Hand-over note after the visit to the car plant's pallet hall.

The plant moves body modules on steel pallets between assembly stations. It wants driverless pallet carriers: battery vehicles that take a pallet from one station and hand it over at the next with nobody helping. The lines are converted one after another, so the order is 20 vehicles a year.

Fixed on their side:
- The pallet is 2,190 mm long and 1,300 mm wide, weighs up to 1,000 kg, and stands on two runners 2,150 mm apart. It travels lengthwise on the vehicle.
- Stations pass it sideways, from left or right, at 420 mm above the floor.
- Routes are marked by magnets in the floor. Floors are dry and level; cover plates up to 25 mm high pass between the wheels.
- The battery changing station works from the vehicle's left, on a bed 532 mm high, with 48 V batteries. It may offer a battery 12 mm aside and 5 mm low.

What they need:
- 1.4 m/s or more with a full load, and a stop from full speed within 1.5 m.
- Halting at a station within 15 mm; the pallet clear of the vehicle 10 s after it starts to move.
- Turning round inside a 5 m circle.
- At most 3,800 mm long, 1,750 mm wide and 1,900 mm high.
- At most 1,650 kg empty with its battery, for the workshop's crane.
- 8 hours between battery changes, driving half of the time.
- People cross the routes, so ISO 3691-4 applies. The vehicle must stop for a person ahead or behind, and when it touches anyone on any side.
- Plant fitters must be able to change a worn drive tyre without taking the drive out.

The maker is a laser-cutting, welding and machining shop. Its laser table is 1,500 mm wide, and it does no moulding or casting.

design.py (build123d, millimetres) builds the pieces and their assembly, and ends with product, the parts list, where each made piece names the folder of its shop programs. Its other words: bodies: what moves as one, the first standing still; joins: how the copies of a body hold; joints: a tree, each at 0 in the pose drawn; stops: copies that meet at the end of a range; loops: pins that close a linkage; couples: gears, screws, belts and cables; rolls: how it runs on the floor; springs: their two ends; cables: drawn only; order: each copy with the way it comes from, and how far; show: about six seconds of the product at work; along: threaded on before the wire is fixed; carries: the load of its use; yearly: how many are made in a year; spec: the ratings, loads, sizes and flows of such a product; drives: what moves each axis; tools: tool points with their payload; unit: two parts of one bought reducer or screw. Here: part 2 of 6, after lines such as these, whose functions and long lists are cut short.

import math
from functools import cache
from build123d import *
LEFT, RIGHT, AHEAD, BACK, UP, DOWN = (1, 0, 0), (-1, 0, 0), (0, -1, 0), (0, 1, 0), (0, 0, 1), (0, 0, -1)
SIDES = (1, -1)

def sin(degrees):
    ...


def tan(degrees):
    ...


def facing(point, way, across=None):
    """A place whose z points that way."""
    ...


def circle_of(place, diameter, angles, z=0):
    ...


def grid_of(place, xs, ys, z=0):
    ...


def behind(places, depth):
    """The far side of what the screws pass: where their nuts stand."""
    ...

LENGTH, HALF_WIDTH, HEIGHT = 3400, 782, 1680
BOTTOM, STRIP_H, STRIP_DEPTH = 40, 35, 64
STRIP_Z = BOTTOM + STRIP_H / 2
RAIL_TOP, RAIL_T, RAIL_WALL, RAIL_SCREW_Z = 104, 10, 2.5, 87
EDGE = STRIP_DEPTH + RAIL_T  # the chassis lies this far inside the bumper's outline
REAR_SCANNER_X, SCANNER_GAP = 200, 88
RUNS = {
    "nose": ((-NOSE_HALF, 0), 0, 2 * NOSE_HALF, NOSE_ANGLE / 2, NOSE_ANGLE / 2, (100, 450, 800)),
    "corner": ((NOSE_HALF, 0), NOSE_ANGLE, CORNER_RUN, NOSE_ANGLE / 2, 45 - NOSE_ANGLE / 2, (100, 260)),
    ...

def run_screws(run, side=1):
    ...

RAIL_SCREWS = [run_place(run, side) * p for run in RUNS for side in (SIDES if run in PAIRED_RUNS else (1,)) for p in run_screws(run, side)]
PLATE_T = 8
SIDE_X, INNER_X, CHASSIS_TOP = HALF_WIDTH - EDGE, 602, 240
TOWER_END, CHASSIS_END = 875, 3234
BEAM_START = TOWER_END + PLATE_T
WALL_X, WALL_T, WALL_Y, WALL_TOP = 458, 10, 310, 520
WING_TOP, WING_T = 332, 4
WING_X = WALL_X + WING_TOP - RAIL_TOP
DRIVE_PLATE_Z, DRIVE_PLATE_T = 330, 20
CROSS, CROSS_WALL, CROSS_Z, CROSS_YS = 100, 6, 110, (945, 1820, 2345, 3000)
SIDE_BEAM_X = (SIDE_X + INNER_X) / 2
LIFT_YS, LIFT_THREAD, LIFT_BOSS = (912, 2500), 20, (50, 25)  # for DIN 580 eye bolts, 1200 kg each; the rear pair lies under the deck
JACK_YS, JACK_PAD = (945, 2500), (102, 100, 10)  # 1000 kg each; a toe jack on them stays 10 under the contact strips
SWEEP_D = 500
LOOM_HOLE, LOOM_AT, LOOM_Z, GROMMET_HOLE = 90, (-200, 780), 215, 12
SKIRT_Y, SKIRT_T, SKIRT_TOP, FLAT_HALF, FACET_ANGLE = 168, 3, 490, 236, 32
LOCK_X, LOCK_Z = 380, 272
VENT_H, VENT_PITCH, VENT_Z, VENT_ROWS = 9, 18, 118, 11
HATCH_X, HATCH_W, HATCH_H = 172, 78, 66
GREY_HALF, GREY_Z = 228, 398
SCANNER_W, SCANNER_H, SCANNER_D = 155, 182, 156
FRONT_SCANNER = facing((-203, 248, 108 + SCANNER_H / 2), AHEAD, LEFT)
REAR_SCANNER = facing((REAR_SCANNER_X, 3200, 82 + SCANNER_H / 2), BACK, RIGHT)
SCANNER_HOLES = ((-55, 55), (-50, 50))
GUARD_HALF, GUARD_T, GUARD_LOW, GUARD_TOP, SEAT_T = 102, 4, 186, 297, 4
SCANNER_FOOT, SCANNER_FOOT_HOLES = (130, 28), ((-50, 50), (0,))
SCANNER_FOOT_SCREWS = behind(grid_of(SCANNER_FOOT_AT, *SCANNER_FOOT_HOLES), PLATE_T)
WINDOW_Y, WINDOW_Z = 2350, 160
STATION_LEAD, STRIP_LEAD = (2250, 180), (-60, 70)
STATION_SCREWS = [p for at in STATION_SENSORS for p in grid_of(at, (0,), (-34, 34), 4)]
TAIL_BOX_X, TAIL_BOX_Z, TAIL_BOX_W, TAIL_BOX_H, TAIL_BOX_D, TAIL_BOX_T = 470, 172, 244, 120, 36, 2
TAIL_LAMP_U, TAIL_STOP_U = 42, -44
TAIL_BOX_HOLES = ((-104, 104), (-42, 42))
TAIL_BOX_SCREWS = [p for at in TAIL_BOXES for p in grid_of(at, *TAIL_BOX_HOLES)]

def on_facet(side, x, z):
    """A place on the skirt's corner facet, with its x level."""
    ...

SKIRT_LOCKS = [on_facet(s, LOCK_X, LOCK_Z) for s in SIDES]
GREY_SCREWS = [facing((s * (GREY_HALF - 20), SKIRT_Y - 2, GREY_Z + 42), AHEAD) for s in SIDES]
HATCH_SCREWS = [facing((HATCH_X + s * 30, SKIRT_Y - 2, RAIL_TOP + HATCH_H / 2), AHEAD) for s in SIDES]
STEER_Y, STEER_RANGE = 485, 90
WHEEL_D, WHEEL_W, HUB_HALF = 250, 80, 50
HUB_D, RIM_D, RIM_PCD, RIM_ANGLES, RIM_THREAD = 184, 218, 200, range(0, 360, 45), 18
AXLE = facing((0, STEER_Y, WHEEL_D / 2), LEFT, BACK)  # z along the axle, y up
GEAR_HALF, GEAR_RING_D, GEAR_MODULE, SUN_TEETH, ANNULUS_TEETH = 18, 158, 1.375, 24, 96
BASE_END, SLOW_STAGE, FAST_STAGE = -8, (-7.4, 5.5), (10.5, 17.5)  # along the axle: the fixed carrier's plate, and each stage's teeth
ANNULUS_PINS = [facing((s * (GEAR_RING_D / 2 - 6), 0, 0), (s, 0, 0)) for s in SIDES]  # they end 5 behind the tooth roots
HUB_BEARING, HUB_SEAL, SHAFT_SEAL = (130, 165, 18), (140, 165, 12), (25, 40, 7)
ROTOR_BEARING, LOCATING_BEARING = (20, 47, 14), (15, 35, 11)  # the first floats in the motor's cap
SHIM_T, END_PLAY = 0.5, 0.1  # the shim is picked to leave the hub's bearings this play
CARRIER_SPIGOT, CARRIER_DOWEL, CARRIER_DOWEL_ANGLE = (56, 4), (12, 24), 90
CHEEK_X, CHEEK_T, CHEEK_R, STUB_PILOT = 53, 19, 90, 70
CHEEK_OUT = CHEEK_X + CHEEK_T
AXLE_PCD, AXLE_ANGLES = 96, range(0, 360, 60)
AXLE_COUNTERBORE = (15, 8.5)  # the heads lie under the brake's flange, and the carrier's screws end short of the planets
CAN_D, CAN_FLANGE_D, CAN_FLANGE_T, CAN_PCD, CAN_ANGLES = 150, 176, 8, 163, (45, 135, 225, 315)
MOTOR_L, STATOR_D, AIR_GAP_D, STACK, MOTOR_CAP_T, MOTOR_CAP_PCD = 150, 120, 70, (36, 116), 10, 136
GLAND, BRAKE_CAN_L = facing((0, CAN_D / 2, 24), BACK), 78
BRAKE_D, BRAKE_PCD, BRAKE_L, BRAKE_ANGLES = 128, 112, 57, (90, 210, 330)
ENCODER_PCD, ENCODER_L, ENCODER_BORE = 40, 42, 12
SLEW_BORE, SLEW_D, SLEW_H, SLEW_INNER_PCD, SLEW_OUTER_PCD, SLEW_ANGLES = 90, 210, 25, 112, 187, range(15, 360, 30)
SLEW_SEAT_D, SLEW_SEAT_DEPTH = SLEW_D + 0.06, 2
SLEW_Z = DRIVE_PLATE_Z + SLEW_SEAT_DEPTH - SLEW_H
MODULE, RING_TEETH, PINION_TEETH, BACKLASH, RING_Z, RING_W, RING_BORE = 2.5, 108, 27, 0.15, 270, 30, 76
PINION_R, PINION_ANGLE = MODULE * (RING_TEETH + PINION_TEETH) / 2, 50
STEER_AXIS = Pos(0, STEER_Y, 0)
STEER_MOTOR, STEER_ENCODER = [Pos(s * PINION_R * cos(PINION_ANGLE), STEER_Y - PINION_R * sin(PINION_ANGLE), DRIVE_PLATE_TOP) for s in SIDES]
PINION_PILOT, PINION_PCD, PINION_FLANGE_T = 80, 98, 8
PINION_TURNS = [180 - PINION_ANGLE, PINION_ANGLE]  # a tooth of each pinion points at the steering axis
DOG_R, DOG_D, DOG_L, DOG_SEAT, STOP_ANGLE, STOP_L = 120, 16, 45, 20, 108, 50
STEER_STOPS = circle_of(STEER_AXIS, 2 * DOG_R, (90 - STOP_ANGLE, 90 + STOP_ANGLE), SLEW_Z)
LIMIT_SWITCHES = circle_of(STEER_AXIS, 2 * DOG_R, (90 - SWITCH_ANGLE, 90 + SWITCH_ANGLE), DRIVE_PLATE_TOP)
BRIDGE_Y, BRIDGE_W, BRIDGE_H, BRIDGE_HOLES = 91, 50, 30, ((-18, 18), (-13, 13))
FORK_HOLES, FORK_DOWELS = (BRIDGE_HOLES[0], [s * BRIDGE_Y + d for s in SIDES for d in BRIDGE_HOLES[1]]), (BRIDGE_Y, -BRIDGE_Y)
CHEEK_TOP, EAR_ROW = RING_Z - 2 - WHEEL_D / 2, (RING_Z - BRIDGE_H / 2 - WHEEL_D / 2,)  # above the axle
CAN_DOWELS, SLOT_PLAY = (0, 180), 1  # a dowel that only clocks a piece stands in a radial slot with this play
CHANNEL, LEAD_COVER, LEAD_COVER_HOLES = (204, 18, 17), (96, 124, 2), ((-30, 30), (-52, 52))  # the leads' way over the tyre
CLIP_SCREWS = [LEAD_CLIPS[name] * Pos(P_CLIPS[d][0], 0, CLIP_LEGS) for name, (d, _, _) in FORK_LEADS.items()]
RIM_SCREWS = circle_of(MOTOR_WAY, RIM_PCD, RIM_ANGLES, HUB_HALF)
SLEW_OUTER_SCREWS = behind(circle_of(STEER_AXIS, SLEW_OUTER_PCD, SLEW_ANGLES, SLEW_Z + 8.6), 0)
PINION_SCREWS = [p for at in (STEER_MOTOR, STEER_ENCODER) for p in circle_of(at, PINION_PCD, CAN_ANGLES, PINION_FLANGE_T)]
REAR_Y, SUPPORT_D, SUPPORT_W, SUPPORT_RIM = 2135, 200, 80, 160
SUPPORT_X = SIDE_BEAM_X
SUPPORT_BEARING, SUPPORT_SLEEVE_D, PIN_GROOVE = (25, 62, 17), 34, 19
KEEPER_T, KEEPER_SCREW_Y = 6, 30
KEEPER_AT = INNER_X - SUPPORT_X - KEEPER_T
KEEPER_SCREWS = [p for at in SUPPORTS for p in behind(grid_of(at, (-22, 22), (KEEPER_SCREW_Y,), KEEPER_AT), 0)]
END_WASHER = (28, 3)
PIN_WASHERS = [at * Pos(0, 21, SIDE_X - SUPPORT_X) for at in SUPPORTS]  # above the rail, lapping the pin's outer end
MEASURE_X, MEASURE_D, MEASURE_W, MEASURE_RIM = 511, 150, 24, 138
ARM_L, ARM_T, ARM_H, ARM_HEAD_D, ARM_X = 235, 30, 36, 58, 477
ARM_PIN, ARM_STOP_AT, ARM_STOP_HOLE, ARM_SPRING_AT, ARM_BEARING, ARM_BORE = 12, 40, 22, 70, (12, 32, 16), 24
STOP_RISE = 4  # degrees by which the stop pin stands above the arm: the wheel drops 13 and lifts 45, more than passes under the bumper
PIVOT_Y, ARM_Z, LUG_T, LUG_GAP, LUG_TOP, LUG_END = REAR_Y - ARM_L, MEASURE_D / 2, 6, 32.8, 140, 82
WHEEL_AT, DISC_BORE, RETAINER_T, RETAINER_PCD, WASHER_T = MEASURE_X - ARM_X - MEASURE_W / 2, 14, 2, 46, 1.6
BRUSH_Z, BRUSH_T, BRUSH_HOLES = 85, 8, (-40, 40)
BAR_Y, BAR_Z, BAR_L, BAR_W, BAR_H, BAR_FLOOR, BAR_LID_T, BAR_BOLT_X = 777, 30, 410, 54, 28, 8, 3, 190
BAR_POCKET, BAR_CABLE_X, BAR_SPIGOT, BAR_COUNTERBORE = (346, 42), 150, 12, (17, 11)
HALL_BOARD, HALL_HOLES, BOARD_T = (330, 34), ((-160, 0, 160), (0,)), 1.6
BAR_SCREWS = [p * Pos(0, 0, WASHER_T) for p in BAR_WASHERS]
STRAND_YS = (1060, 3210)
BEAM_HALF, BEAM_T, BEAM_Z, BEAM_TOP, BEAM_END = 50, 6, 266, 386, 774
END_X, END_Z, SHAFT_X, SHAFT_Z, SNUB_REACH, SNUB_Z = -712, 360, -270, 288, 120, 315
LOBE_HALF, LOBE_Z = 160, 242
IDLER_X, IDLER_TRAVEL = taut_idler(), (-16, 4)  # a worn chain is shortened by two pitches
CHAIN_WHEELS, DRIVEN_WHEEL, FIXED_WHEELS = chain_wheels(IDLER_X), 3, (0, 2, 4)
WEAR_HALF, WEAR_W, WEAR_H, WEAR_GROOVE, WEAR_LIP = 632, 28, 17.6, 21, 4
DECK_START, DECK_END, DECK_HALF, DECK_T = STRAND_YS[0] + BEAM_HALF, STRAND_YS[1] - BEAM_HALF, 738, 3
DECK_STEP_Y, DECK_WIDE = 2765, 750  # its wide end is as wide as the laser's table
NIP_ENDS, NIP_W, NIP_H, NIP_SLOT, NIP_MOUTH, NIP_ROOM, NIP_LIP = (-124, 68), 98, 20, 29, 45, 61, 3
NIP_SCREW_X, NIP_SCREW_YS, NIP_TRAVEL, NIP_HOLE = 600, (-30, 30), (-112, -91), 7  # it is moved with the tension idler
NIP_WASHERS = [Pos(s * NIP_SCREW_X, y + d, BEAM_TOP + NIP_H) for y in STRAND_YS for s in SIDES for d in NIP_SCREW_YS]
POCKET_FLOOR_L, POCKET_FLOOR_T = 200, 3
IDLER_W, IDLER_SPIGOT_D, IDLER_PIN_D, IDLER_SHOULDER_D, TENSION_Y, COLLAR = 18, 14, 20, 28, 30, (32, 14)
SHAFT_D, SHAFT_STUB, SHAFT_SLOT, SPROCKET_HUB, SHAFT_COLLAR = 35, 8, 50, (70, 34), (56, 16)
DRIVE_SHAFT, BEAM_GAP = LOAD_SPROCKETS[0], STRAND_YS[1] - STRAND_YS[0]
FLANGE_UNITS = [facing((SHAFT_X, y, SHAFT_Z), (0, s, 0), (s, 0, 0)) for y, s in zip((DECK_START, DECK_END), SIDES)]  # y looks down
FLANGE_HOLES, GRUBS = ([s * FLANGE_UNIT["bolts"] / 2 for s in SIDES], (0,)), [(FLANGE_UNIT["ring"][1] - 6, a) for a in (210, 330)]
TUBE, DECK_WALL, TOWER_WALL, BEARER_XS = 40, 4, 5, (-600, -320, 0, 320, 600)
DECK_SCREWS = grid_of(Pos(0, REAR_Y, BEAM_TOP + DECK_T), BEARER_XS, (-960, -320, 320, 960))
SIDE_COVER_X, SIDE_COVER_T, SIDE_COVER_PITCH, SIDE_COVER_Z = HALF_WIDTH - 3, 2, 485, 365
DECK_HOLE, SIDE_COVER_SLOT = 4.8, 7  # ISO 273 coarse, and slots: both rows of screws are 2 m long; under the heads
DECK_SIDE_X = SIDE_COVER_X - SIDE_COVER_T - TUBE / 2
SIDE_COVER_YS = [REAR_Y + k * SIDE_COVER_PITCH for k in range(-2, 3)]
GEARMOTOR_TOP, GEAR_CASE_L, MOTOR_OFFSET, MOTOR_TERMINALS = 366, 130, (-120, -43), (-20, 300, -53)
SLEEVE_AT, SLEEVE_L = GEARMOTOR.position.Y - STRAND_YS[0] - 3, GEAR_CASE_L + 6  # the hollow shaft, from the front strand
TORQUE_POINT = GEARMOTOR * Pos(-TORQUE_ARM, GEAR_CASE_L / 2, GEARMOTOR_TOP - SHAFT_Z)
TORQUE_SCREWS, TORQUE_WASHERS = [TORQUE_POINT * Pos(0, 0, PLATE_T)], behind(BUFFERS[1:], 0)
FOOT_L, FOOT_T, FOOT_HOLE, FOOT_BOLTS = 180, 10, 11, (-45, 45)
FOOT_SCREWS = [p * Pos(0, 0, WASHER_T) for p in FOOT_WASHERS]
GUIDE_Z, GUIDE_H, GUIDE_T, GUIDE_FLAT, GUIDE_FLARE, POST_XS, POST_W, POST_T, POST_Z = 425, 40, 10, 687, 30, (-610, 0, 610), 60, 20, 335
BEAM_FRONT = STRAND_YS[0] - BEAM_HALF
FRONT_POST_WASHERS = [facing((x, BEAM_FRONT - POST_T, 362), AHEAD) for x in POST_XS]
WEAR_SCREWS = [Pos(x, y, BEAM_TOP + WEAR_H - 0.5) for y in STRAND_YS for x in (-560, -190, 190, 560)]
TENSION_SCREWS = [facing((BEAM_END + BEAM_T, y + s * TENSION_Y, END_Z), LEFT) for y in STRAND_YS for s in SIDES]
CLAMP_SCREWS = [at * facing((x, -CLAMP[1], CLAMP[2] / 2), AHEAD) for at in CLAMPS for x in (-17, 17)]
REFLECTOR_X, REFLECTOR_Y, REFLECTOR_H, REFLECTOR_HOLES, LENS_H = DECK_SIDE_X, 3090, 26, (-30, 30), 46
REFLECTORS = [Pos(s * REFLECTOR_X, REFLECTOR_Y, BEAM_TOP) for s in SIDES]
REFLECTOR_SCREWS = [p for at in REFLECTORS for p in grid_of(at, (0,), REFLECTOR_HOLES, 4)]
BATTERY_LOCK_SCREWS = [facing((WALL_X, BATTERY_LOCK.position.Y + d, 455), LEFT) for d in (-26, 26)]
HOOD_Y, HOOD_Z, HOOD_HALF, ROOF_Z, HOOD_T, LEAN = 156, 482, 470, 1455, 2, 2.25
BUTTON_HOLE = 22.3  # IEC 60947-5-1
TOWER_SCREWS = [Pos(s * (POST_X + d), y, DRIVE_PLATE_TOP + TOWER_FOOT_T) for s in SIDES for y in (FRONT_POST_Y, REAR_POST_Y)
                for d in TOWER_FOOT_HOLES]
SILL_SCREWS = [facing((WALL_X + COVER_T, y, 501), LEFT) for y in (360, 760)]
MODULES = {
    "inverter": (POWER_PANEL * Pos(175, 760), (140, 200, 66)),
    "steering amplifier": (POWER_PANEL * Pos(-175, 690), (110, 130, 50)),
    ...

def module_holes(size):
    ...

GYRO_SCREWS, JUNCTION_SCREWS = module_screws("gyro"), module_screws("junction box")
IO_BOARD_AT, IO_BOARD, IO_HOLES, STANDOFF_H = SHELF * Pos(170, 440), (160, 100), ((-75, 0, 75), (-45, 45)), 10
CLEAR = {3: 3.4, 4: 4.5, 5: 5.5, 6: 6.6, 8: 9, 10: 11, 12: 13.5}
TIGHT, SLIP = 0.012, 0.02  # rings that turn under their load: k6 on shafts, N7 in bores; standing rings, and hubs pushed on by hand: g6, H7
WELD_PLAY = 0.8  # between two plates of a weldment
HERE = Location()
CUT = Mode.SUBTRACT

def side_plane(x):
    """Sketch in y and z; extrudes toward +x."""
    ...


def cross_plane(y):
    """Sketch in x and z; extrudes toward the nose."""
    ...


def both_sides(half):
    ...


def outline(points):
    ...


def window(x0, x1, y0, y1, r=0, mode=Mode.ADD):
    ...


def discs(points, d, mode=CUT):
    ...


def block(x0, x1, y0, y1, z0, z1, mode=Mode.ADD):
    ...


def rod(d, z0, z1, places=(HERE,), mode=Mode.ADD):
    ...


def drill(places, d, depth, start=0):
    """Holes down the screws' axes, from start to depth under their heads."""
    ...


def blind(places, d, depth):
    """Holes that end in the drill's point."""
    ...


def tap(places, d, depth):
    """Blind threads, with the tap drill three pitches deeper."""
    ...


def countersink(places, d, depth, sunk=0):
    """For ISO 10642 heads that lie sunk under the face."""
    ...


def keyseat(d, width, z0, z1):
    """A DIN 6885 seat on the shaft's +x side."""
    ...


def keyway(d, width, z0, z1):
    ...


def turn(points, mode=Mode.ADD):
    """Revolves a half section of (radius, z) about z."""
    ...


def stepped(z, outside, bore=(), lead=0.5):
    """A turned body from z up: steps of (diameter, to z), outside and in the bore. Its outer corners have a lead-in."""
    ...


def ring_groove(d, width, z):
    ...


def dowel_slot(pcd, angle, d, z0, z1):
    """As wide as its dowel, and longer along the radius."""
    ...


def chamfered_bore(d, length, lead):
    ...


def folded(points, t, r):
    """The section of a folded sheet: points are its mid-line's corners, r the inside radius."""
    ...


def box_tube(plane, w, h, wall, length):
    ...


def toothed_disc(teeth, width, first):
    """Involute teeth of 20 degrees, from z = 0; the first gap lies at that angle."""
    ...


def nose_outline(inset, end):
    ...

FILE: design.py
def skirt_line(inset, x):
    """The left half of the skirt's plan, that far inside its face, out to x."""
    corner = FLAT_HALF - inset * tan(FACET_ANGLE / 2)
    return [(corner, SKIRT_Y + inset), (x, SKIRT_Y + inset + (x - corner) * tan(FACET_ANGLE))]


# ================================================================ chassis weldment
def make_nose_plate():
    with BuildPart() as plate:
        with BuildSketch(Plane.XY.offset(RAIL_TOP - PLATE_T)):
            outline(nose_outline(EDGE, TOWER_END))
            discs([(0, STEER_Y)], SWEEP_D)
            discs([(BAR_CABLE_X, BAR_Y)], GROMMET_HOLE)  # the magnet bar's lead
            discs([(s * 520, 600) for s in SIDES], 10)  # vents of the wings
        extrude(amount=PLATE_T)
        drill(BAR_SCREWS, 8, 80)
        drill(SCANNER_FOOT_SCREWS, CLEAR[8], PLATE_T)
    return plate.part


def make_nose_band():
    points = nose_outline(EDGE + PLATE_T / 2, TOWER_END)
    with BuildPart() as band:
        with BuildSketch(Plane.XY.offset(BOTTOM)):
            folded(points[3:] + points[:3], PLATE_T, 12)
        extrude(amount=RAIL_TOP - PLATE_T - BOTTOM, dir=UP)
        drill(RAIL_SCREWS, 5, 12)
    return band.part


def make_bulkhead():
    with BuildPart() as plate:
        with BuildSketch(cross_plane(BEAM_START)):
            outline(both_sides([(SIDE_X, BOTTOM), (SIDE_X, CHASSIS_TOP), (WALL_X + WING_TOP - CHASSIS_TOP, CHASSIS_TOP), (WALL_X, WING_TOP),
                                (WALL_X, HOOD_Z - 4)]))
            discs([(LOOM_AT[0], LOOM_Z)], LOOM_HOLE)
        extrude(amount=PLATE_T)
    return plate.part


def tower_wall(side):
    with BuildPart() as wall:
        with BuildSketch(side_plane(side * (WALL_X - WALL_T / 2))):
            outline([(WALL_Y, RAIL_TOP), (TOWER_END, RAIL_TOP), (TOWER_END, HOOD_Z - 4), (TOWER_END - 10, HOOD_Z - 4), (TOWER_END - 10, WALL_TOP),
                     (WALL_Y, WALL_TOP)])
        extrude(amount=WALL_T / 2, both=True)
        if side > 0:
            drill(SILL_SCREWS, 5, 14)
            drill(BATTERY_LOCK_SCREWS, CLEAR[6], 12)
    return wall.part


def make_left_wall():
    return tower_wall(1)


def make_right_wall():
    return tower_wall(-1)


def make_drive_plate():
    front = skirt_line(SKIRT_T + 1, WALL_X - WALL_T - 12)
    with BuildPart() as plate:
        with BuildSketch(Plane.XY.offset(DRIVE_PLATE_Z)):
            outline(both_sides([*front, (WALL_X - WALL_T, WALL_Y), (WALL_X - WALL_T, TOWER_END)]))
            discs([(0, STEER_Y)], 150)  # frees the slewing bearing's inner ring
            discs([LOOM_AT], LOOM_HOLE)
        extrude(amount=DRIVE_PLATE_T)
        rod(SLEW_SEAT_D, DRIVE_PLATE_Z, DRIVE_PLATE_Z + SLEW_SEAT_DEPTH, [STEER_AXIS], CUT)  # centres the outer ring
        drill([STEER_MOTOR, STEER_ENCODER], PINION_PILOT, DRIVE_PLATE_T)
        drill(SLEW_OUTER_SCREWS, 8, 40)
        drill(PINION_SCREWS, 6, 30)
        drill(TOWER_SCREWS, 10, 32)
        drill(GYRO_SCREWS + CLIP_SCREWS, 5, 25)
        drill(LIMIT_SWITCHES, 12, DRIVE_PLATE_T)
        rod(DOG_D, 0, STOP_L, STEER_STOPS, CUT)
    return plate.part


def make_steering_stop():
    with BuildPart() as stop:
        rod(DOG_D, 0, STOP_L)
    return stop.part


def make_skirt_lug():
    with BuildPart() as lug:
        with BuildSketch(Plane.XY.offset(-SKIRT_T)):
            window(-25, 25, -25, DRIVE_PLATE_Z - LOCK_Z)
        extrude(amount=-PLATE_T)
        drill([HERE], 8, 12)
    return lug.part


def make_wing_gusset():
    with BuildPart() as gusset:
        with BuildSketch(cross_plane(PLATE_T / 2)):
            outline([(WALL_X, RAIL_TOP), (WING_X, RAIL_TOP), (WALL_X, WING_TOP)])
        extrude(amount=PLATE_T)
    return gusset.part


WING_L = TOWER_END - WALL_Y - PLATE_T
WINGS = [facing((s * (WALL_X + WING_X) / 2, TOWER_END - WING_L / 2, (WING_TOP + RAIL_TOP) / 2), (s, 0, 1), BACK) for s in SIDES]


def make_wing():
    with BuildPart() as wing:
        with BuildSketch():
            Rectangle(WING_L, (WING_TOP - RAIL_TOP) / sin(45) - 2 * WING_T)
        extrude(amount=-WING_T)
    return wing.part


def make_outer_side_plate():
    top, end = CHASSIS_TOP - PLATE_T, LENGTH - EDGE
    with BuildPart() as plate:
        with BuildSketch(side_plane(SIDE_X - PLATE_T)):
            outline([(BEAM_START, BOTTOM), (end, BOTTOM), (end, RAIL_TOP), (CHASSIS_END, RAIL_TOP), (CHASSIS_END, top), (BEAM_START, top)])
            window(WINDOW_Y - 36, WINDOW_Y + 36, WINDOW_Z - 46, WINDOW_Z + 46, 4, CUT)
            discs([(REAR_Y, SUPPORT_D / 2)], SUPPORT_BEARING[0])
        extrude(amount=PLATE_T)
        drill(RAIL_SCREWS, 5, 12)
        drill(PIN_WASHERS, 8, PLATE_T)
    return plate.part


def make_inner_side_plate():
    with BuildPart() as plate:
        with BuildSketch(side_plane(INNER_X)):
            window(BEAM_START, CHASSIS_END - PLATE_T, BOTTOM, CHASSIS_TOP - PLATE_T)
            discs([(REAR_Y, SUPPORT_D / 2)], SUPPORT_BEARING[0])
            discs([STATION_LEAD], GROMMET_HOLE)  # the station sensor's lead
        extrude(amount=PLATE_T)
        drill(KEEPER_SCREWS, 8, 16)
        drill(STATION_SCREWS, 5, 14)
    return plate.part


def make_beam_cap():
    with BuildPart() as cap:
        with BuildSketch(Plane.XY.offset(CHASSIS_TOP - PLATE_T)):
            window(INNER_X, SIDE_X, BEAM_START, CHASSIS_END - PLATE_T)
            discs([(SIDE_BEAM_X, y) for y in LIFT_YS], LIFT_THREAD + 2)
        extrude(amount=PLATE_T)
        drill(FOOT_SCREWS, 8, 40)
    return cap.part


def make_lifting_boss():
    """Under the cap, so that a lift presses it against the plate."""
    with BuildPart() as boss:
        rod(LIFT_BOSS[0], -LIFT_BOSS[1], 0)
        drill([HERE], LIFT_THREAD, LIFT_BOSS[1])
    return boss.part


def make_jack_pad():
    with BuildPart() as pad:
        with BuildSketch():
            RectangleRounded(*JACK_PAD[:2], 4)
        extrude(amount=-JACK_PAD[2])
    return pad.part


def make_cross_member():
    with BuildPart() as tube:
        box_tube(side_plane(-INNER_X), CROSS, CROSS, CROSS_WALL, 2 * INNER_X)
        drill([facing((s * MEASURE_X + d, -CROSS / 2, BRUSH_Z - CROSS_Z), AHEAD) for s in SIDES for d in BRUSH_HOLES], 6, CROSS_WALL)
        drill(grid_of(Pos(0, 0, CROSS / 2), *module_holes(MODULES["junction box"][1])), 5, CROSS_WALL)
    return tube.part


def make_rear_plate():
    with BuildPart() as plate:
        with BuildSketch(cross_plane(CHASSIS_END)):
            window(PLATE_T - SIDE_X, SIDE_X - PLATE_T, BOTTOM, CHASSIS_TOP)
            window(REAR_SCANNER_X - SCANNER_GAP + 4, REAR_SCANNER_X + SCANNER_GAP - 4, 78, CHASSIS_TOP + 10, 4, CUT)
            for s in SIDES:
                window(s * (TAIL_BOX_X - 80), s * (TAIL_BOX_X + 80), TAIL_BOX_Z - 32, TAIL_BOX_Z + 32, 8, CUT)
            discs([STRIP_LEAD], GROMMET_HOLE)  # lead of the contact strips
        extrude(amount=PLATE_T)
        drill(TAIL_BOX_SCREWS, 5, 46)
    return plate.part


def make_tail_band():
    with BuildPart() as band:
        with BuildSketch(cross_plane(LENGTH - EDGE)):
            window(PLATE_T - SIDE_X, SIDE_X - PLATE_T, BOTTOM, RAIL_TOP)
            window(REAR_SCANNER_X - SCANNER_GAP, REAR_SCANNER_X + SCANNER_GAP, 78, RAIL_TOP + 10, 4, CUT)
            discs([(REAR_SCANNER_X, STRIP_Z)], GROMMET_HOLE)
        extrude(amount=PLATE_T)
        drill(RAIL_SCREWS, 5, 12)
    return band.part


def make_tail_stay():
    with BuildPart() as stay:
        with BuildSketch(side_plane(-PLATE_T / 2)):
            window(CHASSIS_END, LENGTH - EDGE - PLATE_T, BOTTOM, RAIL_TOP)
        extrude(amount=PLATE_T)
    return stay.part


def make_front_scanner_seat():
    half, reach, low = GUARD_HALF - GUARD_T - SEAT_T / 2, FRONT_SCANNER.position.Y - SKIRT_Y - 12, RAIL_TOP - FRONT_SCANNER.position.Z
    with BuildPart() as seat:
        with BuildSketch(cross_plane(80)):
            folded([(-half, reach), (-half, -SEAT_T / 2), (half, -SEAT_T / 2), (half, reach)], SEAT_T, 4)
        extrude(amount=80 - low, dir=AHEAD)
        drill(grid_of(HERE, *SCANNER_HOLES), CLEAR[6], SEAT_T)
        drill([Pos(0, 30)], 24, SEAT_T)  # the scanner's plug
    return seat.part


def make_scanner_foot():
    with BuildPart() as foot:
        with BuildSketch():
            Rectangle(*SCANNER_FOOT)
        extrude(amount=PLATE_T)
        rod(8, 0, PLATE_T, grid_of(HERE, *SCANNER_FOOT_HOLES), CUT)
    return foot.part


def make_scanner_guard():
    """Ends above the scan plane."""
    x, y, _ = FRONT_SCANNER.position
    half = GUARD_HALF - GUARD_T / 2
    with BuildPart() as guard:
        with BuildSketch(cross_plane(y + SEAT_T)):
            folded([(x - half, GUARD_LOW), (x - half, GUARD_TOP - GUARD_T / 2), (x + half, GUARD_TOP - GUARD_T / 2),
                    (x + half, GUARD_LOW)], GUARD_T, 5)
        extrude(amount=SCANNER_D + SEAT_T, dir=AHEAD)
    return guard.part


def make_rear_scanner_seat():
    half, reach = SCANNER_GAP + 6, CHASSIS_END - PLATE_T - REAR_SCANNER.position.Y
    with BuildPart() as seat:
        with BuildSketch(Plane.XZ.offset(-66)):
            folded([(-half, reach), (-half, -SEAT_T / 2), (half, -SEAT_T / 2), (half, reach)], SEAT_T, 4)
        extrude(amount=140, dir=AHEAD)
        drill(grid_of(HERE, *SCANNER_HOLES), CLEAR[6], SEAT_T)
        drill([Pos(0, 30)], 24, SEAT_T)
    return seat.part


def make_arm_lug():
    with BuildPart() as lug:
        with BuildSketch(Plane.XY.offset(-LUG_T / 2)):
            root = CROSS_YS[1] + CROSS / 2 - PIVOT_Y
            window(root, LUG_END, -22, LUG_TOP - ARM_Z)
        extrude(amount=LUG_T)
        rod(ARM_PIN, -LUG_T, LUG_T, [HERE, *circle_of(HERE, 2 * ARM_STOP_AT, (STOP_RISE,))], CUT)
    return lug.part


def make_spring_roof():
    with BuildPart() as roof:
        with BuildSketch():
            window(-28, 28, CROSS_YS[1] + CROSS / 2 - PIVOT_Y - ARM_SPRING_AT, 18)
        extrude(amount=LUG_T)
        rod(6, 0, LUG_T, mode=CUT)
    return roof.part


# ================================================================ bumper, skirt and tail boxes
def rail_section():
    """An extrusion in y and z: a slot for the contact strip's foot, and above it a hollow that hides the screws."""
    face, back, w = STRIP_DEPTH, EDGE, RAIL_WALL
    slot = [(face, STRIP_Z + 9.5), (face + w, STRIP_Z + 9.5), (face + w, STRIP_Z + 14.5), (back - w, STRIP_Z + 14.5), (back - w, STRIP_Z - 14.5),
            (face + w, STRIP_Z - 14.5), (face + w, STRIP_Z - 9.5), (face, STRIP_Z - 9.5)]
    outer = [(face, BOTTOM), (back, BOTTOM), (back, RAIL_TOP), (face + 4, RAIL_TOP), (face + 1.2, RAIL_TOP - 1.2), (face, RAIL_TOP - 4), *slot]
    hollow = [(face + w, STRIP_Z + 17.5), (back - w, STRIP_Z + 17.5), (back - w, RAIL_TOP - 3), (face + w, RAIL_TOP - 3)]
    return outer, hollow


def mitre(length, first, last):
    with BuildSketch() as plan:
        outline([(0, 0), (length, 0), (length - 80 * tan(last), 80), (80 * tan(first), 80)])
    extrude(plan.sketch, RAIL_TOP + 1, mode=Mode.INTERSECT)


def bumper_rail(run, side=1):
    length, *mitres = RUNS[run][2:5]
    outer, hollow = rail_section()
    with BuildPart() as rail:
        with BuildSketch(side_plane(0)):
            outline(outer)
            window(hollow[0][0], hollow[2][0], hollow[0][1], hollow[2][1], mode=CUT)
        extrude(amount=length)
        mitre(length, *mitres[::side])
        drill(run_screws(run, side), CLEAR[5], RAIL_WALL)
        drill(run_screws(run, side), 9.5, -RAIL_WALL, -RAIL_T)
    return rail.part


def make_nose_rail():
    return bumper_rail("nose")


def make_left_corner_rail():
    return bumper_rail("corner")


def make_right_corner_rail():
    return bumper_rail("corner", -1)


def make_left_front_rail():
    return bumper_rail("front")


def make_right_front_rail():
    return bumper_rail("front", -1)


def make_middle_rail():
    return bumper_rail("middle")


def make_left_aft_rail():
    return bumper_rail("aft")


def make_right_aft_rail():
    return bumper_rail("aft", -1)


def make_short_tail_rail():
    return bumper_rail("short tail")


def make_long_tail_rail():
    return bumper_rail("long tail")


def make_skirt():
    half = skirt_line(SKIRT_T / 2, WALL_X - 1.5)
    x = FRONT_SCANNER.position.X
    rows = [VENT_Z + k * VENT_PITCH for k in range(VENT_ROWS)]
    with BuildPart() as skirt:
        with BuildSketch(Plane.XY.offset(RAIL_TOP)):
            folded([(-u, v) for u, v in reversed(half)] + half, SKIRT_T, 5)
        extrude(amount=SKIRT_TOP - RAIL_TOP, dir=UP)
        with BuildSketch(cross_plane(SKIRT_Y + 12)):
            window(-FLAT_HALF - 12, x + GUARD_HALF + 2, 0, GUARD_TOP + 2, mode=Mode.ADD)
            for z in rows:
                window(-36, 203 if z > RAIL_TOP + HATCH_H + 20 else 112, z - VENT_H / 2, z + VENT_H / 2, 2)
            window(HATCH_X - 22, HATCH_X + 22, RAIL_TOP + 12, RAIL_TOP + HATCH_H - 12, 3)
        extrude(amount=20, mode=CUT)
        with BuildSketch(Plane(on_facet(-1, GUARD_HALF - x + 4, 0))):
            window(0, 90, 0, GUARD_TOP + 2)
        extrude(amount=8, both=True, mode=CUT)
        with BuildSketch(Plane(on_facet(1, 298, 0))):
            for z in rows:
                window(-45, 45, z - VENT_H / 2, z + VENT_H / 2, 2)
        extrude(amount=8, both=True, mode=CUT)
        drill(SKIRT_LOCKS, CLEAR[8], 5, -1)
        drill(GREY_SCREWS + HATCH_SCREWS, 3, 8)
    return skirt.part


def make_grey_strip():
    with BuildPart() as strip:
        with BuildSketch(cross_plane(SKIRT_Y)):
            window(-GREY_HALF, GREY_HALF, GREY_Z, SKIRT_TOP - 2, 2)
        extrude(amount=2)
        drill(GREY_SCREWS, CLEAR[3], 2)
    return strip.part


def make_hatch():
    with BuildPart() as hatch:
        with BuildSketch(cross_plane(SKIRT_Y)):
            window(HATCH_X - HATCH_W / 2, HATCH_X + HATCH_W / 2, RAIL_TOP + 1, RAIL_TOP + HATCH_H, 8)
        extrude(amount=2)
        drill(HATCH_SCREWS, CLEAR[3], 2)
    return hatch.part


def make_tail_box():
    t, r = TAIL_BOX_T, 2
    with BuildPart() as box:
        for plane, span, across in ((Plane.XZ, TAIL_BOX_W, TAIL_BOX_H), (Plane.YZ, TAIL_BOX_H, TAIL_BOX_W)):
            half = (span - t) / 2
            with BuildSketch(plane):
                folded([(-half, -TAIL_BOX_D), (-half, -t / 2), (half, -t / 2), (half, -TAIL_BOX_D)], t, r)
            extrude(amount=across / 2 - t - r - 1, both=True)
        drill([Pos(TAIL_LAMP_U, 0), Pos(TAIL_STOP_U, 0)], BUTTON_HOLE, t)
        drill(grid_of(HERE, *TAIL_BOX_HOLES), CLEAR[5], t)
    return box.part


# ================================================================ hub drive and steering
def make_fork_cheek():
    """Stands on the axle, from z = 0 outward, and is ground on both faces; both cheeks are alike.

    It unbolts sideways from the bridges, so the tyre is changed on the vehicle."""
    ear, low = BRIDGE_Y + BRIDGE_W / 2, EAR_ROW[0] - BRIDGE_H / 2
    with BuildPart() as cheek:
        with BuildSketch():
            Circle(CHEEK_R)
            outline(both_sides([(CHEEK_R, 0), (CHEEK_R, low - ear + CHEEK_R), (ear, low), (ear, CHEEK_TOP)]))
            window(-18, 18, CHEEK_TOP - 26, CHEEK_TOP + 20, 8, CUT)  # cable way
        extrude(amount=CHEEK_T)
        face = Pos(0, 0, CHEEK_T)
        drill([face], STUB_PILOT, CHEEK_T)
        drill(circle_of(face, AXLE_PCD, AXLE_ANGLES), CLEAR[8], CHEEK_T)
        drill(circle_of(face, AXLE_PCD, AXLE_ANGLES), *AXLE_COUNTERBORE)
        drill(circle_of(face, CAN_PCD, CAN_ANGLES), 6, CHEEK_T)
        drill(circle_of(face, CAN_PCD, CAN_DOWELS) + grid_of(face, FORK_DOWELS, EAR_ROW), 8, CHEEK_T)
        drill(circle_of(face, BRAKE_PCD, BRAKE_ANGLES), 6, CHEEK_T)
        drill(grid_of(face, FORK_HOLES[1], EAR_ROW), CLEAR[10], CHEEK_T)
    return cheek.part


def make_fork_bridge():
    """Hangs under the ring gear; its milled length sets the cheeks apart."""
    ends = [facing((s * CHEEK_X, 0, -BRIDGE_H / 2), (s, 0, 0), BACK) for s in SIDES]
    with BuildPart() as bridge:
        block(-CHEEK_X, CHEEK_X, -BRIDGE_W / 2, BRIDGE_W / 2, -BRIDGE_H, 0)
        tap(grid_of(HERE, *BRIDGE_HOLES) + [p for end in ends for p in grid_of(end, BRIDGE_HOLES[1], (0,))], 10, 20)
        blind([HERE, *ends], 8, 15)
    return bridge.part


HUB_SHOULDER = GEAR_HALF + HUB_BEARING[2]
SEAL_AT, BEARING_AT = 56, 50
CLIP_AT, SHAFT_CLIP, BORE_CLIP = BEARING_AT + LOCATING_BEARING[2], (14.3, 1.1), (37, 1.6)  # the grooves of DIN 471 and DIN 472


def stub_axle(shoulder, bore, hole):
    """The hub's bearing slides on. The gear room between the two stubs is packed with grease; their screws go in with thread sealant."""
    stepped(GEAR_HALF, [(HUB_BEARING[0] - SLIP, shoulder), (HUB_SEAL[0], CHEEK_X), (STUB_PILOT - 0.04, CHEEK_OUT - 1)], bore, 0.8)
    drill(circle_of(Pos(0, 0, CHEEK_X), AXLE_PCD, AXLE_ANGLES), hole, CHEEK_X)


def make_motor_stub():
    """Its pilot centres the planet carrier, and one dowel clocks it. The six screws grip with 750 N m; the dowel alone bears 500 N m at 92 MPa."""
    with BuildPart() as stub:
        stub_axle(HUB_SHOULDER, [(CARRIER_SPIGOT[0], GEAR_HALF + CARRIER_SPIGOT[1] + 1), (32, SEAL_AT), (SHAFT_SEAL[1], CHEEK_OUT - 1)], CLEAR[8])
        blind(behind(circle_of(HERE, AXLE_PCD, (180 - CARRIER_DOWEL_ANGLE,), GEAR_HALF), 0), CARRIER_DOWEL[0], 18)
    return stub.part


def make_brake_stub():
    """Holds the rotor's locating bearing between a shoulder and a circlip."""
    with BuildPart() as stub:
        stub_axle(HUB_SHOULDER + END_PLAY + SHIM_T, [(30, BEARING_AT), (LOCATING_BEARING[1] + TIGHT, CHEEK_OUT - 1)], 8)
        rod(BORE_CLIP[0], CLIP_AT, CLIP_AT + BORE_CLIP[1], mode=CUT)
    return stub.part


def make_hub_shim():
    with BuildPart() as shim:
        with BuildSketch():
            Circle(HUB_SEAL[0] / 2 - 0.5)
            Circle(HUB_BEARING[0] / 2 + 0.2, mode=CUT)
        extrude(amount=SHIM_T)
    return shim.part


RIM_HOLES = [AXLE.inverse() * p for p in RIM_SCREWS]


def make_wheel_hub():
    """The tyre's steel rim slides over it, and is screwed to its flange."""
    seat = HUB_BEARING[1] - 0.02
    with BuildPart() as hub:
        stepped(-HUB_HALF, [(RIM_D, -WHEEL_W / 2), (HUB_D - 0.06, HUB_HALF)], [(seat, -GEAR_HALF), (GEAR_RING_D, GEAR_HALF), (seat, HUB_HALF)], 1)
        rod(8, 0, HUB_D, ANNULUS_PINS, CUT)
        countersink(RIM_HOLES, 6, HUB_HALF - WHEEL_W / 2)
    return hub.part


SHAFT_START = -CHEEK_OUT - MOTOR_L - 4
ROTOR_SEAT, GEAR_NECK, SUN_SEAT, BRAKE_SEAT, SHAFT_KEY = 30, 19, 16, 14, 5
SHAFT_KEYS = (GEAR_HALF, CHEEK_OUT + 5)  # where the 5 x 5 x 28 keys of sun and brake begin


def make_rotor_shaft():
    collar = -CHEEK_OUT - STACK[0]
    with BuildPart() as shaft:
        stepped(SHAFT_START, [(ROTOR_BEARING[0] + TIGHT / 2, SHAFT_START + ROTOR_BEARING[2]), (26, -CHEEK_OUT - STACK[1]), (ROTOR_SEAT, collar),
                              (34, collar + 24), (SHAFT_SEAL[0], -GEAR_HALF), (GEAR_NECK, FAST_STAGE[0]), (SUN_SEAT - SLIP, BEARING_AT - 1),
                              (LOCATING_BEARING[0] + TIGHT / 2, CLIP_AT + 4), (BRAKE_SEAT - SLIP, CHEEK_OUT + BRAKE_CAN_L - 10),
                              (ENCODER_BORE - SLIP, CHEEK_OUT + BRAKE_CAN_L + 20)])
        ring_groove(*SHAFT_CLIP, CLIP_AT)
        for d, z in zip((SUN_SEAT, BRAKE_SEAT), SHAFT_KEYS):
            keyseat(d, SHAFT_KEY, z, z + 28)
    return shaft.part

def can_flange_holes():
    """One dowel places the can and the other only clocks it, so any can goes on any cheek."""
    drill(circle_of(Pos(0, 0, CAN_FLANGE_T), CAN_PCD, CAN_ANGLES), CLEAR[6], CAN_FLANGE_T)
    drill(circle_of(Pos(0, 0, CAN_FLANGE_T), CAN_PCD, CAN_DOWELS[:1]), 8, CAN_FLANGE_T)
    dowel_slot(CAN_PCD, CAN_DOWELS[1], 8, 0, CAN_FLANGE_T)


FINS = range(64, 132, 9)


def make_motor_housing():
    with BuildPart() as housing:
        stepped(0, [(CAN_FLANGE_D, CAN_FLANGE_T), (CAN_D, MOTOR_L)], [(STATOR_D - 4, STACK[0]), (STATOR_D, MOTOR_L)], 0.8)
        for z in FINS:
            turn([(CAN_D / 2 - 8, z), (CAN_D, z), (CAN_D, z + 5), (CAN_D / 2 - 8, z + 5)], CUT)
        can_flange_holes()
        tap(circle_of(Pos(0, 0, MOTOR_L), MOTOR_CAP_PCD, CAN_ANGLES), 5, 12)
        drill([GLAND], 20, 22)
    return housing.part


BEARING_SPRING_H = 2  # of 0.5 strip; it stands 3.5 high when free


def make_motor_cap():
    """The bearing slides in its seat, against a wave spring."""
    floor = -SHAFT_START - CHEEK_OUT - MOTOR_L + BEARING_SPRING_H
    with BuildPart() as cap:
        stepped(-12, [(60, -4), (STATOR_D - 0.04, 0), (CAN_D, MOTOR_CAP_T)], [(ROTOR_BEARING[1] + TIGHT, floor), (38, floor + 1), (0, MOTOR_CAP_T)])
        drill(circle_of(Pos(0, 0, MOTOR_CAP_T), MOTOR_CAP_PCD, CAN_ANGLES), CLEAR[5], MOTOR_CAP_T)
    return cap.part


def make_brake_can():
    with BuildPart() as can:
        stepped(0, [(CAN_FLANGE_D, CAN_FLANGE_T), (CAN_D, BRAKE_CAN_L)], [(CAN_D - 12, BRAKE_CAN_L - 8), (26, BRAKE_CAN_L)], 0.8)
        can_flange_holes()
        drill(circle_of(Pos(0, 0, BRAKE_CAN_L), ENCODER_PCD, (0, 180)), 4, 8)
        drill([GLAND], 20, 10)
    return can.part


RING_GAP, RING_SPIGOT = -PINION_ANGLE, 6


def make_ring_gear():
    boss = SLEW_Z - RING_Z
    with BuildPart() as gear:
        toothed_disc(RING_TEETH, RING_W, RING_GAP)
        stepped(RING_W - 1, [(136, boss), (SLEW_BORE - 0.04, boss + RING_SPIGOT)])
        chamfered_bore(RING_BORE, boss + RING_SPIGOT, 1.5)  # the cables run over its edges
        top = Pos(0, 0, RING_W)
        drill(grid_of(top, *FORK_HOLES), CLEAR[10], RING_W)
        drill(grid_of(top, *FORK_HOLES), 18, 11, -10)
        blind(behind(grid_of(HERE, (0,), FORK_DOWELS), 0), 8, 15)
        drill(circle_of(Pos(0, 0, boss), SLEW_INNER_PCD, SLEW_ANGLES), 8, boss)
        drill([Pos(0, DOG_R, RING_W)], DOG_D - TIGHT, DOG_SEAT)
        drill([Pos(0, DOG_R, RING_W)], CLEAR[8], RING_W)  # to drive the dog out
        with BuildSketch():
            SlotOverall(*CHANNEL[:2])
        extrude(amount=CHANNEL[2], mode=CUT)
        tap(behind(grid_of(HERE, *LEAD_COVER_HOLES), 0), 5, 12)
    return gear.part


def make_lead_cover():
    """Closes the ring gear's channel and bore: the leads pass free over it, 20 above the tread."""
    with BuildPart() as cover:
        with BuildSketch():
            RectangleRounded(*LEAD_COVER[:2], 4)
            discs([(x, y) for x in LEAD_COVER_HOLES[0] for y in LEAD_COVER_HOLES[1]], CLEAR[5])
        extrude(amount=-LEAD_COVER[2])
    return cover.part


PINION_SHAFT, PINION_SHOULDER, PINION_W, PINION_HUB = 20, 25, 28, 14
PINION_Z = RING_Z + 1


def make_pinion():
    """Steering motor and angle encoder carry the same pinion, which an end screw draws against the shaft's shoulder; a tooth points along +x."""
    with BuildPart() as pinion:
        toothed_disc(PINION_TEETH, PINION_W, 180)
        stepped(PINION_W - 1, [(44, PINION_W + PINION_HUB)])
        chamfered_bore(PINION_SHAFT, PINION_W + PINION_HUB, 0.5)
        keyway(PINION_SHAFT, 6, 0, PINION_W + PINION_HUB)
    return pinion.part


PINIONS = [Pos(at.position.X, at.position.Y, PINION_Z) * Rot(0, 0, a) for at, a in zip((STEER_MOTOR, STEER_ENCODER), PINION_TURNS)]
PINION_WASHERS = behind(PINIONS, 0)
PINION_END_SCREWS = [p * Pos(0, 0, END_WASHER[1]) for p in PINION_WASHERS]


# ================================================================ rear wheels and floor sensing
def make_support_hub():
    half, (_, seat, wide) = SUPPORT_W / 2, SUPPORT_BEARING
    with BuildPart() as hub:
        stepped(-half, [(SUPPORT_RIM, half)], [(seat - TIGHT, wide - half), (seat - 6, half - wide), (seat - TIGHT, half)], 1)
        for s in SIDES:
            turn([(41, s * half), (44, s * 12), (68, s * 12), (71, s * half)], CUT)  # the casting's web
    return hub.part


def make_support_pin():
    d, end = SUPPORT_BEARING[0] - SLIP, SIDE_X - SUPPORT_X - 0.5
    with BuildPart() as pin:
        stepped(KEEPER_AT - 8, [(d, end)], lead=1)
        turn([(PIN_GROOVE / 2, KEEPER_AT - 0.6), (d, KEEPER_AT - 0.6), (d, KEEPER_AT + KEEPER_T), (PIN_GROOVE / 2, KEEPER_AT + KEEPER_T)], CUT)
    return pin.part


def make_support_spacer():
    end = SIDE_X - PLATE_T - SUPPORT_X - WELD_PLAY / 2
    with BuildPart() as spacer:
        stepped(SUPPORT_W / 2, [(SUPPORT_SLEEVE_D, end)], [(SUPPORT_BEARING[0] + 0.2, end)], 0.3)
    return spacer.part


def make_bearing_sleeve():
    half = SUPPORT_W / 2 - SUPPORT_BEARING[2]
    with BuildPart() as sleeve:
        stepped(-half, [(SUPPORT_SLEEVE_D, half)], [(SUPPORT_BEARING[0] + 0.2, half)], 0.3)
    return sleeve.part


def make_keeper():
    with BuildPart() as keeper:
        with BuildSketch(Plane.XY.offset(KEEPER_AT)):
            window(-36, 36, PIN_GROOVE / 2 + 0.5, KEEPER_SCREW_Y + 14, 2)
            discs([(u, KEEPER_SCREW_Y) for u in (-22, 22)], CLEAR[8])
        extrude(amount=KEEPER_T)
    return keeper.part


def make_measuring_arm():
    with BuildPart() as arm:
        with BuildSketch(Plane.XY.offset(-ARM_T / 2)) as plan:
            with Locations((ARM_L / 2, 0)):
                SlotCenterToCenter(ARM_L, ARM_H)
            discs([(ARM_L, 0)], ARM_HEAD_D, Mode.ADD)
            fillet(plan.vertices().filter_by(lambda v: abs(v.Y) > 1 and ARM_L / 2 < v.X < ARM_L), 12)
        extrude(amount=ARM_T)
        top = Pos(0, 0, ARM_T / 2)
        drill([top], ARM_PIN + 2, ARM_T)
        drill([top * Pos(ARM_STOP_AT, 0)], ARM_STOP_HOLE, ARM_T)
        drill([top * Pos(ARM_L, 0)], ARM_BORE, ARM_T)
        drill([top * Pos(ARM_L, 0)], ARM_BEARING[1] - TIGHT, ARM_BEARING[2])
        tap(behind(circle_of(top * Pos(ARM_L, 0), ENCODER_PCD, (90, 270)), ARM_T), 4, 10)
        tap(circle_of(top * Pos(ARM_L, 0), RETAINER_PCD, (0, 180)), 4, 8)
        tap([facing((ARM_SPRING_AT, s * ARM_H / 2, 0), (0, s, 0)) for s in SIDES], 6, 12)  # either edge may lie on top
    return arm.part


PIN_HALF, WAVE_H = LUG_GAP / 2 + LUG_T, 0.8  # the washer is of 0.2 strip, and stands 1.4 high when free
PIN_CLIP = (11.5, 1.1)  # the groove of DIN 471


def make_arm_pin():
    """A wave washer under its head takes up the lugs' tolerance, and keeps it from turning."""
    head = -PIN_HALF - WAVE_H
    with BuildPart() as pin:
        stepped(head - 3, [(18, head), (ARM_PIN - 0.04, PIN_HALF + 4)])
        ring_groove(*PIN_CLIP, PIN_HALF - 0.1)
    return pin.part


def make_bearing_retainer():
    with BuildPart() as retainer:
        with BuildSketch(Plane.XY.offset(ARM_T / 2)):
            Circle(ARM_HEAD_D / 2)
            Rectangle(ARM_HEAD_D + 2, RETAINER_PCD, mode=Mode.INTERSECT)
            Circle(ARM_BEARING[1] / 2 - 2, mode=CUT)
            discs([(s * RETAINER_PCD / 2, 0) for s in SIDES], CLEAR[4])
        extrude(amount=RETAINER_T)
    return retainer.part


def make_measuring_shaft():
    """Ends short of the disc's face, so that the screw clamps the disc against the shoulder."""
    end = WHEEL_AT + MEASURE_W - 0.5
    with BuildPart() as shaft:
        stepped(-ARM_T / 2 - 20, [(ENCODER_BORE - SLIP, ARM_T / 2 - ARM_BEARING[2] - 2), (ARM_BEARING[0] + TIGHT / 2, ARM_T / 2),
                                  (18, WHEEL_AT), (DISC_BORE - SLIP, end)])
        tap([Pos(0, 0, end)], 6, 13)
    return shaft.part


def make_measuring_disc():
    with BuildPart() as disc:
        stepped(WHEEL_AT, [(MEASURE_RIM, WHEEL_AT + MEASURE_W)], [(DISC_BORE, WHEEL_AT + MEASURE_W)])
        drill(circle_of(Pos(0, 0, WHEEL_AT + MEASURE_W), 80, range(0, 360, 60)), 24, MEASURE_W)
    return disc.part


def make_magnet_bar_housing():
    with BuildPart() as housing:
        block(-BAR_L / 2, BAR_L / 2, -BAR_W / 2, BAR_W / 2, 0, BAR_H)
        with BuildSketch(Plane.XY.offset(BAR_FLOOR)):
            RectangleRounded(*BAR_POCKET, 7)
        extrude(amount=BAR_H, mode=CUT)
        bolts = behind(grid_of(HERE, (-BAR_BOLT_X, BAR_BOLT_X), (0,)), 0)
        drill(bolts, BAR_SPIGOT + 0.5, BAR_H)
        drill(bolts, *BAR_COUNTERBORE)
        drill(grid_of(Pos(0, 0, BAR_FLOOR), *HALL_HOLES), 3, BAR_FLOOR)
    return housing.part


def make_magnet_bar_lid():
    with BuildPart() as lid:
        with BuildSketch(Plane.XY.offset(BAR_H)):
            RectangleRounded(BAR_L, BAR_W, 2)
            discs([(s * BAR_BOLT_X, 0) for s in SIDES], BAR_SPIGOT + 0.5)
            discs([(BAR_CABLE_X, 0)], GROMMET_HOLE)
        extrude(amount=BAR_LID_T)
    return lid.part


BAR_SPACER_L = RAIL_TOP - PLATE_T - BAR_Z - BAR_H - BAR_LID_T


def make_magnet_bar_spacer():
    """Its spigot takes the screw's force off the plastic housing."""
    with BuildPart() as spacer:
        stepped(BAR_COUNTERBORE[1] - BAR_H - BAR_LID_T, [(BAR_SPIGOT, 0), (20, BAR_SPACER_L)], [(CLEAR[8], BAR_SPACER_L)], 0.3)
    return spacer.part


def circuit_board(size, holes):
    with BuildPart() as board:
        with BuildSketch():
            Rectangle(*size)
            discs([(x, y) for x in holes[0] for y in holes[1]], 3.2)
        extrude(amount=BOARD_T)
    return board.part


def make_hall_board():
    return circuit_board(HALL_BOARD, HALL_HOLES)


def make_io_board():
    return circuit_board(IO_BOARD, IO_HOLES)


# ================================================================ conveyor
def beam_plate(back, pin_d):
    """A side of the front beam, with a lobe round the drive, holes for the fixed idlers' pins and a slot for the tension idler's."""
    drop = BEAM_Z - LOBE_Z
    with BuildSketch(cross_plane(back)) as side:
        window(-BEAM_END, BEAM_END, BEAM_Z, BEAM_TOP)
        outline([(SHAFT_X + x, z) for x, z in both_sides([(LOBE_HALF - drop, LOBE_Z), (LOBE_HALF, BEAM_Z)])])
        discs([CHAIN_WHEELS[wheel][0] for wheel in FIXED_WHEELS], pin_d + 0.3)
        with Locations((IDLER_X + sum(IDLER_TRAVEL) / 2, END_Z)):
            SlotCenterToCenter(IDLER_TRAVEL[1] - IDLER_TRAVEL[0], IDLER_PIN_D + 0.3, mode=CUT)
    extrude(side.sketch, BEAM_T)


def make_outer_beam_plate():
    with BuildPart() as plate:
        beam_plate(BEAM_FRONT + BEAM_T, IDLER_SPIGOT_D)
        drill(FRONT_POST_WASHERS, 8, POST_T + BEAM_T)
        drill(CLAMP_SCREWS, 6, 64)
    return plate.part


def make_inner_beam_plate():
    with BuildPart() as plate:
        beam_plate(DECK_START, IDLER_SHOULDER_D)
        with BuildSketch(cross_plane(DECK_START)):
            with Locations((SHAFT_X, LOBE_Z)):
                SlotCenterToCenter(2 * (SHAFT_Z - LOBE_Z), SHAFT_SLOT, rotation=90)  # the drive shaft comes in from below
        extrude(amount=BEAM_T, mode=CUT)
        drill(grid_of(FLANGE_UNITS[0], *FLANGE_HOLES), CLEAR[12], BEAM_T)
    return plate.part


def make_beam_top():
    with BuildPart() as top:
        with BuildSketch(Plane.XY.offset(BEAM_TOP - BEAM_T)):
            Rectangle(2 * WEAR_HALF, 2 * (BEAM_HALF - BEAM_T))
        extrude(amount=BEAM_T)
        drill([Pos(0, -STRAND_YS[0], 0) * p for p in WEAR_SCREWS], 5, 26)
        drill([Pos(0, -STRAND_YS[0], 0) * p for p in NIP_WASHERS], 6, NIP_H + BEAM_T)
    return top.part


def make_pocket_floor():
    """Keeps fingers from below off an end sprocket."""
    with BuildPart() as floor:
        with BuildSketch(Plane.XY.offset(BEAM_Z)):
            Rectangle(POCKET_FLOOR_L, 2 * (BEAM_HALF - BEAM_T))
        extrude(amount=POCKET_FLOOR_T)
    return floor.part


def make_nip_guard():
    """Lies on the beam's plates, below the load; its lip reaches over the chain where that dives round the sprocket."""
    tail, nose = NIP_ENDS
    with BuildPart() as guard:
        block(tail, nose, -NIP_W / 2, NIP_W / 2, 0, NIP_H)
        for end, high in ((NIP_MOUTH, NIP_H), (NIP_ROOM, NIP_H - NIP_LIP)):
            with BuildSketch():
                window(tail - 10, end, -NIP_SLOT / 2, NIP_SLOT / 2, 6)
            extrude(amount=high, mode=CUT)
        with BuildSketch():
            with Locations(*[(sum(NIP_TRAVEL) / 2, y) for y in NIP_SCREW_YS]):
                SlotCenterToCenter(NIP_TRAVEL[1] - NIP_TRAVEL[0], NIP_HOLE)
        extrude(amount=NIP_H, mode=CUT)
    return guard.part


def beam_end(tension):
    with BuildPart() as end:
        with BuildSketch(side_plane(BEAM_END)):
            window(-BEAM_HALF, BEAM_HALF, BEAM_Z, BEAM_TOP)
        extrude(amount=BEAM_T)
        if tension:
            countersink([Pos(0, -STRAND_YS[0], 0) * p for p in TENSION_SCREWS], 8, BEAM_T)
    return end.part


def make_drive_end_plate():
    return beam_end(False)


def make_tension_end_plate():
    return beam_end(True)


def make_deck_side():
    with BuildPart() as tube:
        box_tube(cross_plane(DECK_END).shift_origin((0, DECK_END, (BEAM_Z + BEAM_TOP) / 2)), TUBE, BEAM_TOP - BEAM_Z, DECK_WALL,
                 DECK_END - DECK_START)
        drill([Pos(-DECK_SIDE_X, 0, 0) * p for p in REFLECTOR_SCREWS], 4, 9)
        drill([facing((s * TUBE / 2, y, SIDE_COVER_Z), (s, 0, 0)) for s in SIDES for y in SIDE_COVER_YS], 5, DECK_WALL)  # either may look outward
    return tube.part


def make_side_cover():
    with BuildPart() as cover:
        with BuildSketch(side_plane(SIDE_COVER_X)):
            window(DECK_START + 1, DECK_END - 1, BEAM_Z, BEAM_TOP, 2)
            with Locations(*[(y, SIDE_COVER_Z) for y in SIDE_COVER_YS]):
                SlotOverall(SIDE_COVER_SLOT, CLEAR[5], mode=CUT)
        extrude(amount=-SIDE_COVER_T)
    return cover.part


def make_deck_bearer():
    with BuildPart() as tube:
        box_tube(cross_plane(DECK_END).shift_origin((0, DECK_END, BEAM_TOP - TUBE / 2)), TUBE, TUBE, DECK_WALL, DECK_END - DECK_START)
        drill([Pos(-BEARER_XS[0], 0, 0) * p for p in DECK_SCREWS], 4, 8)
    return tube.part


def make_gearmotor_plate():
    """Takes the gear motor's torque through its rubber buffers."""
    y = TORQUE_POINT.position.Y
    with BuildPart() as plate:
        with BuildSketch(Plane.XY.offset(GEARMOTOR_TOP)):
            window(BEARER_XS[0] + TUBE / 2, BEARER_XS[1] - TUBE / 2, y - 40, y + 40)
        extrude(amount=PLATE_T)
        drill(TORQUE_SCREWS, CLEAR[10], PLATE_T)
    return plate.part


def make_conveyor_foot():
    with BuildPart() as foot:
        with BuildSketch(Plane.XY.offset(BEAM_Z - FOOT_T)):
            window(SUPPORT_X - 45, HALF_WIDTH - 12, -FOOT_L / 2, FOOT_L / 2)
            discs([(SUPPORT_X, d) for d in FOOT_BOLTS], FOOT_HOLE)
        extrude(amount=FOOT_T)
    return foot.part


def make_foot_spacer():
    with BuildPart() as spacer:
        stepped(CHASSIS_TOP - BEAM_Z, [(30, -FOOT_T)], [(FOOT_HOLE, -FOOT_T)])
    return spacer.part


def make_deck():
    with BuildPart() as deck:
        with BuildSketch(Plane.XY.offset(BEAM_TOP)):
            window(-DECK_HALF, DECK_HALF, DECK_START + 1, DECK_END - 1, 2)
            window(-DECK_WIDE, DECK_WIDE, DECK_STEP_Y, REFLECTOR_Y, 2)
            with Locations(*[(p.position.X, p.position.Y) for p in REFLECTORS]):
                RectangleRounded(32, 80, 3, mode=CUT)
        extrude(amount=DECK_T)
        countersink(DECK_SCREWS, 4, DECK_T)
        drill(DECK_SCREWS, DECK_HOLE, DECK_T)
    return deck.part


def wear_section():
    """The chain's plates slide between its lips."""
    floor = BEAM_TOP + WEAR_H
    return both_sides([(WEAR_W / 2, BEAM_TOP), (WEAR_W / 2, floor + WEAR_LIP), (WEAR_GROOVE / 2, floor + WEAR_LIP), (WEAR_GROOVE / 2, floor)])


def make_wear_rail():
    with BuildPart() as rail:
        with BuildSketch(side_plane(0)):
            outline(wear_section())
        extrude(amount=WEAR_HALF, both=True)
        countersink([Pos(0, -STRAND_YS[0], 0) * p for p in WEAR_SCREWS], 5, WEAR_H, 0.5)
    return rail.part


def make_guide():
    y, tip = BEAM_FRONT + GUIDE_T / 2, HALF_WIDTH - 6
    half = [(GUIDE_FLAT, y), (tip, y - (tip - GUIDE_FLAT) * tan(GUIDE_FLARE))]
    with BuildPart() as guide:
        with BuildSketch(Plane.XY.offset(GUIDE_Z)):
            folded([(-u, v) for u, v in reversed(half)] + half, GUIDE_T, 16)
        extrude(amount=GUIDE_H, dir=UP)
    return guide.part


def make_guide_post():
    with BuildPart() as post:
        with BuildSketch(cross_plane(BEAM_FRONT)):
            window(-POST_W / 2, POST_W / 2, POST_Z, GUIDE_Z + GUIDE_H)
        extrude(amount=POST_T)
        drill(FRONT_POST_WASHERS, CLEAR[8], POST_T)
    return post.part


SPROCKET_KEY_L, GEARMOTOR_KEY_L = 36, 90
DRIVE_KEYS = (4 - SHAFT_STUB, SLEEVE_AT + (SLEEVE_L - GEARMOTOR_KEY_L) / 2, BEAM_GAP + SHAFT_STUB - 4 - SPROCKET_KEY_L)  # where each key starts
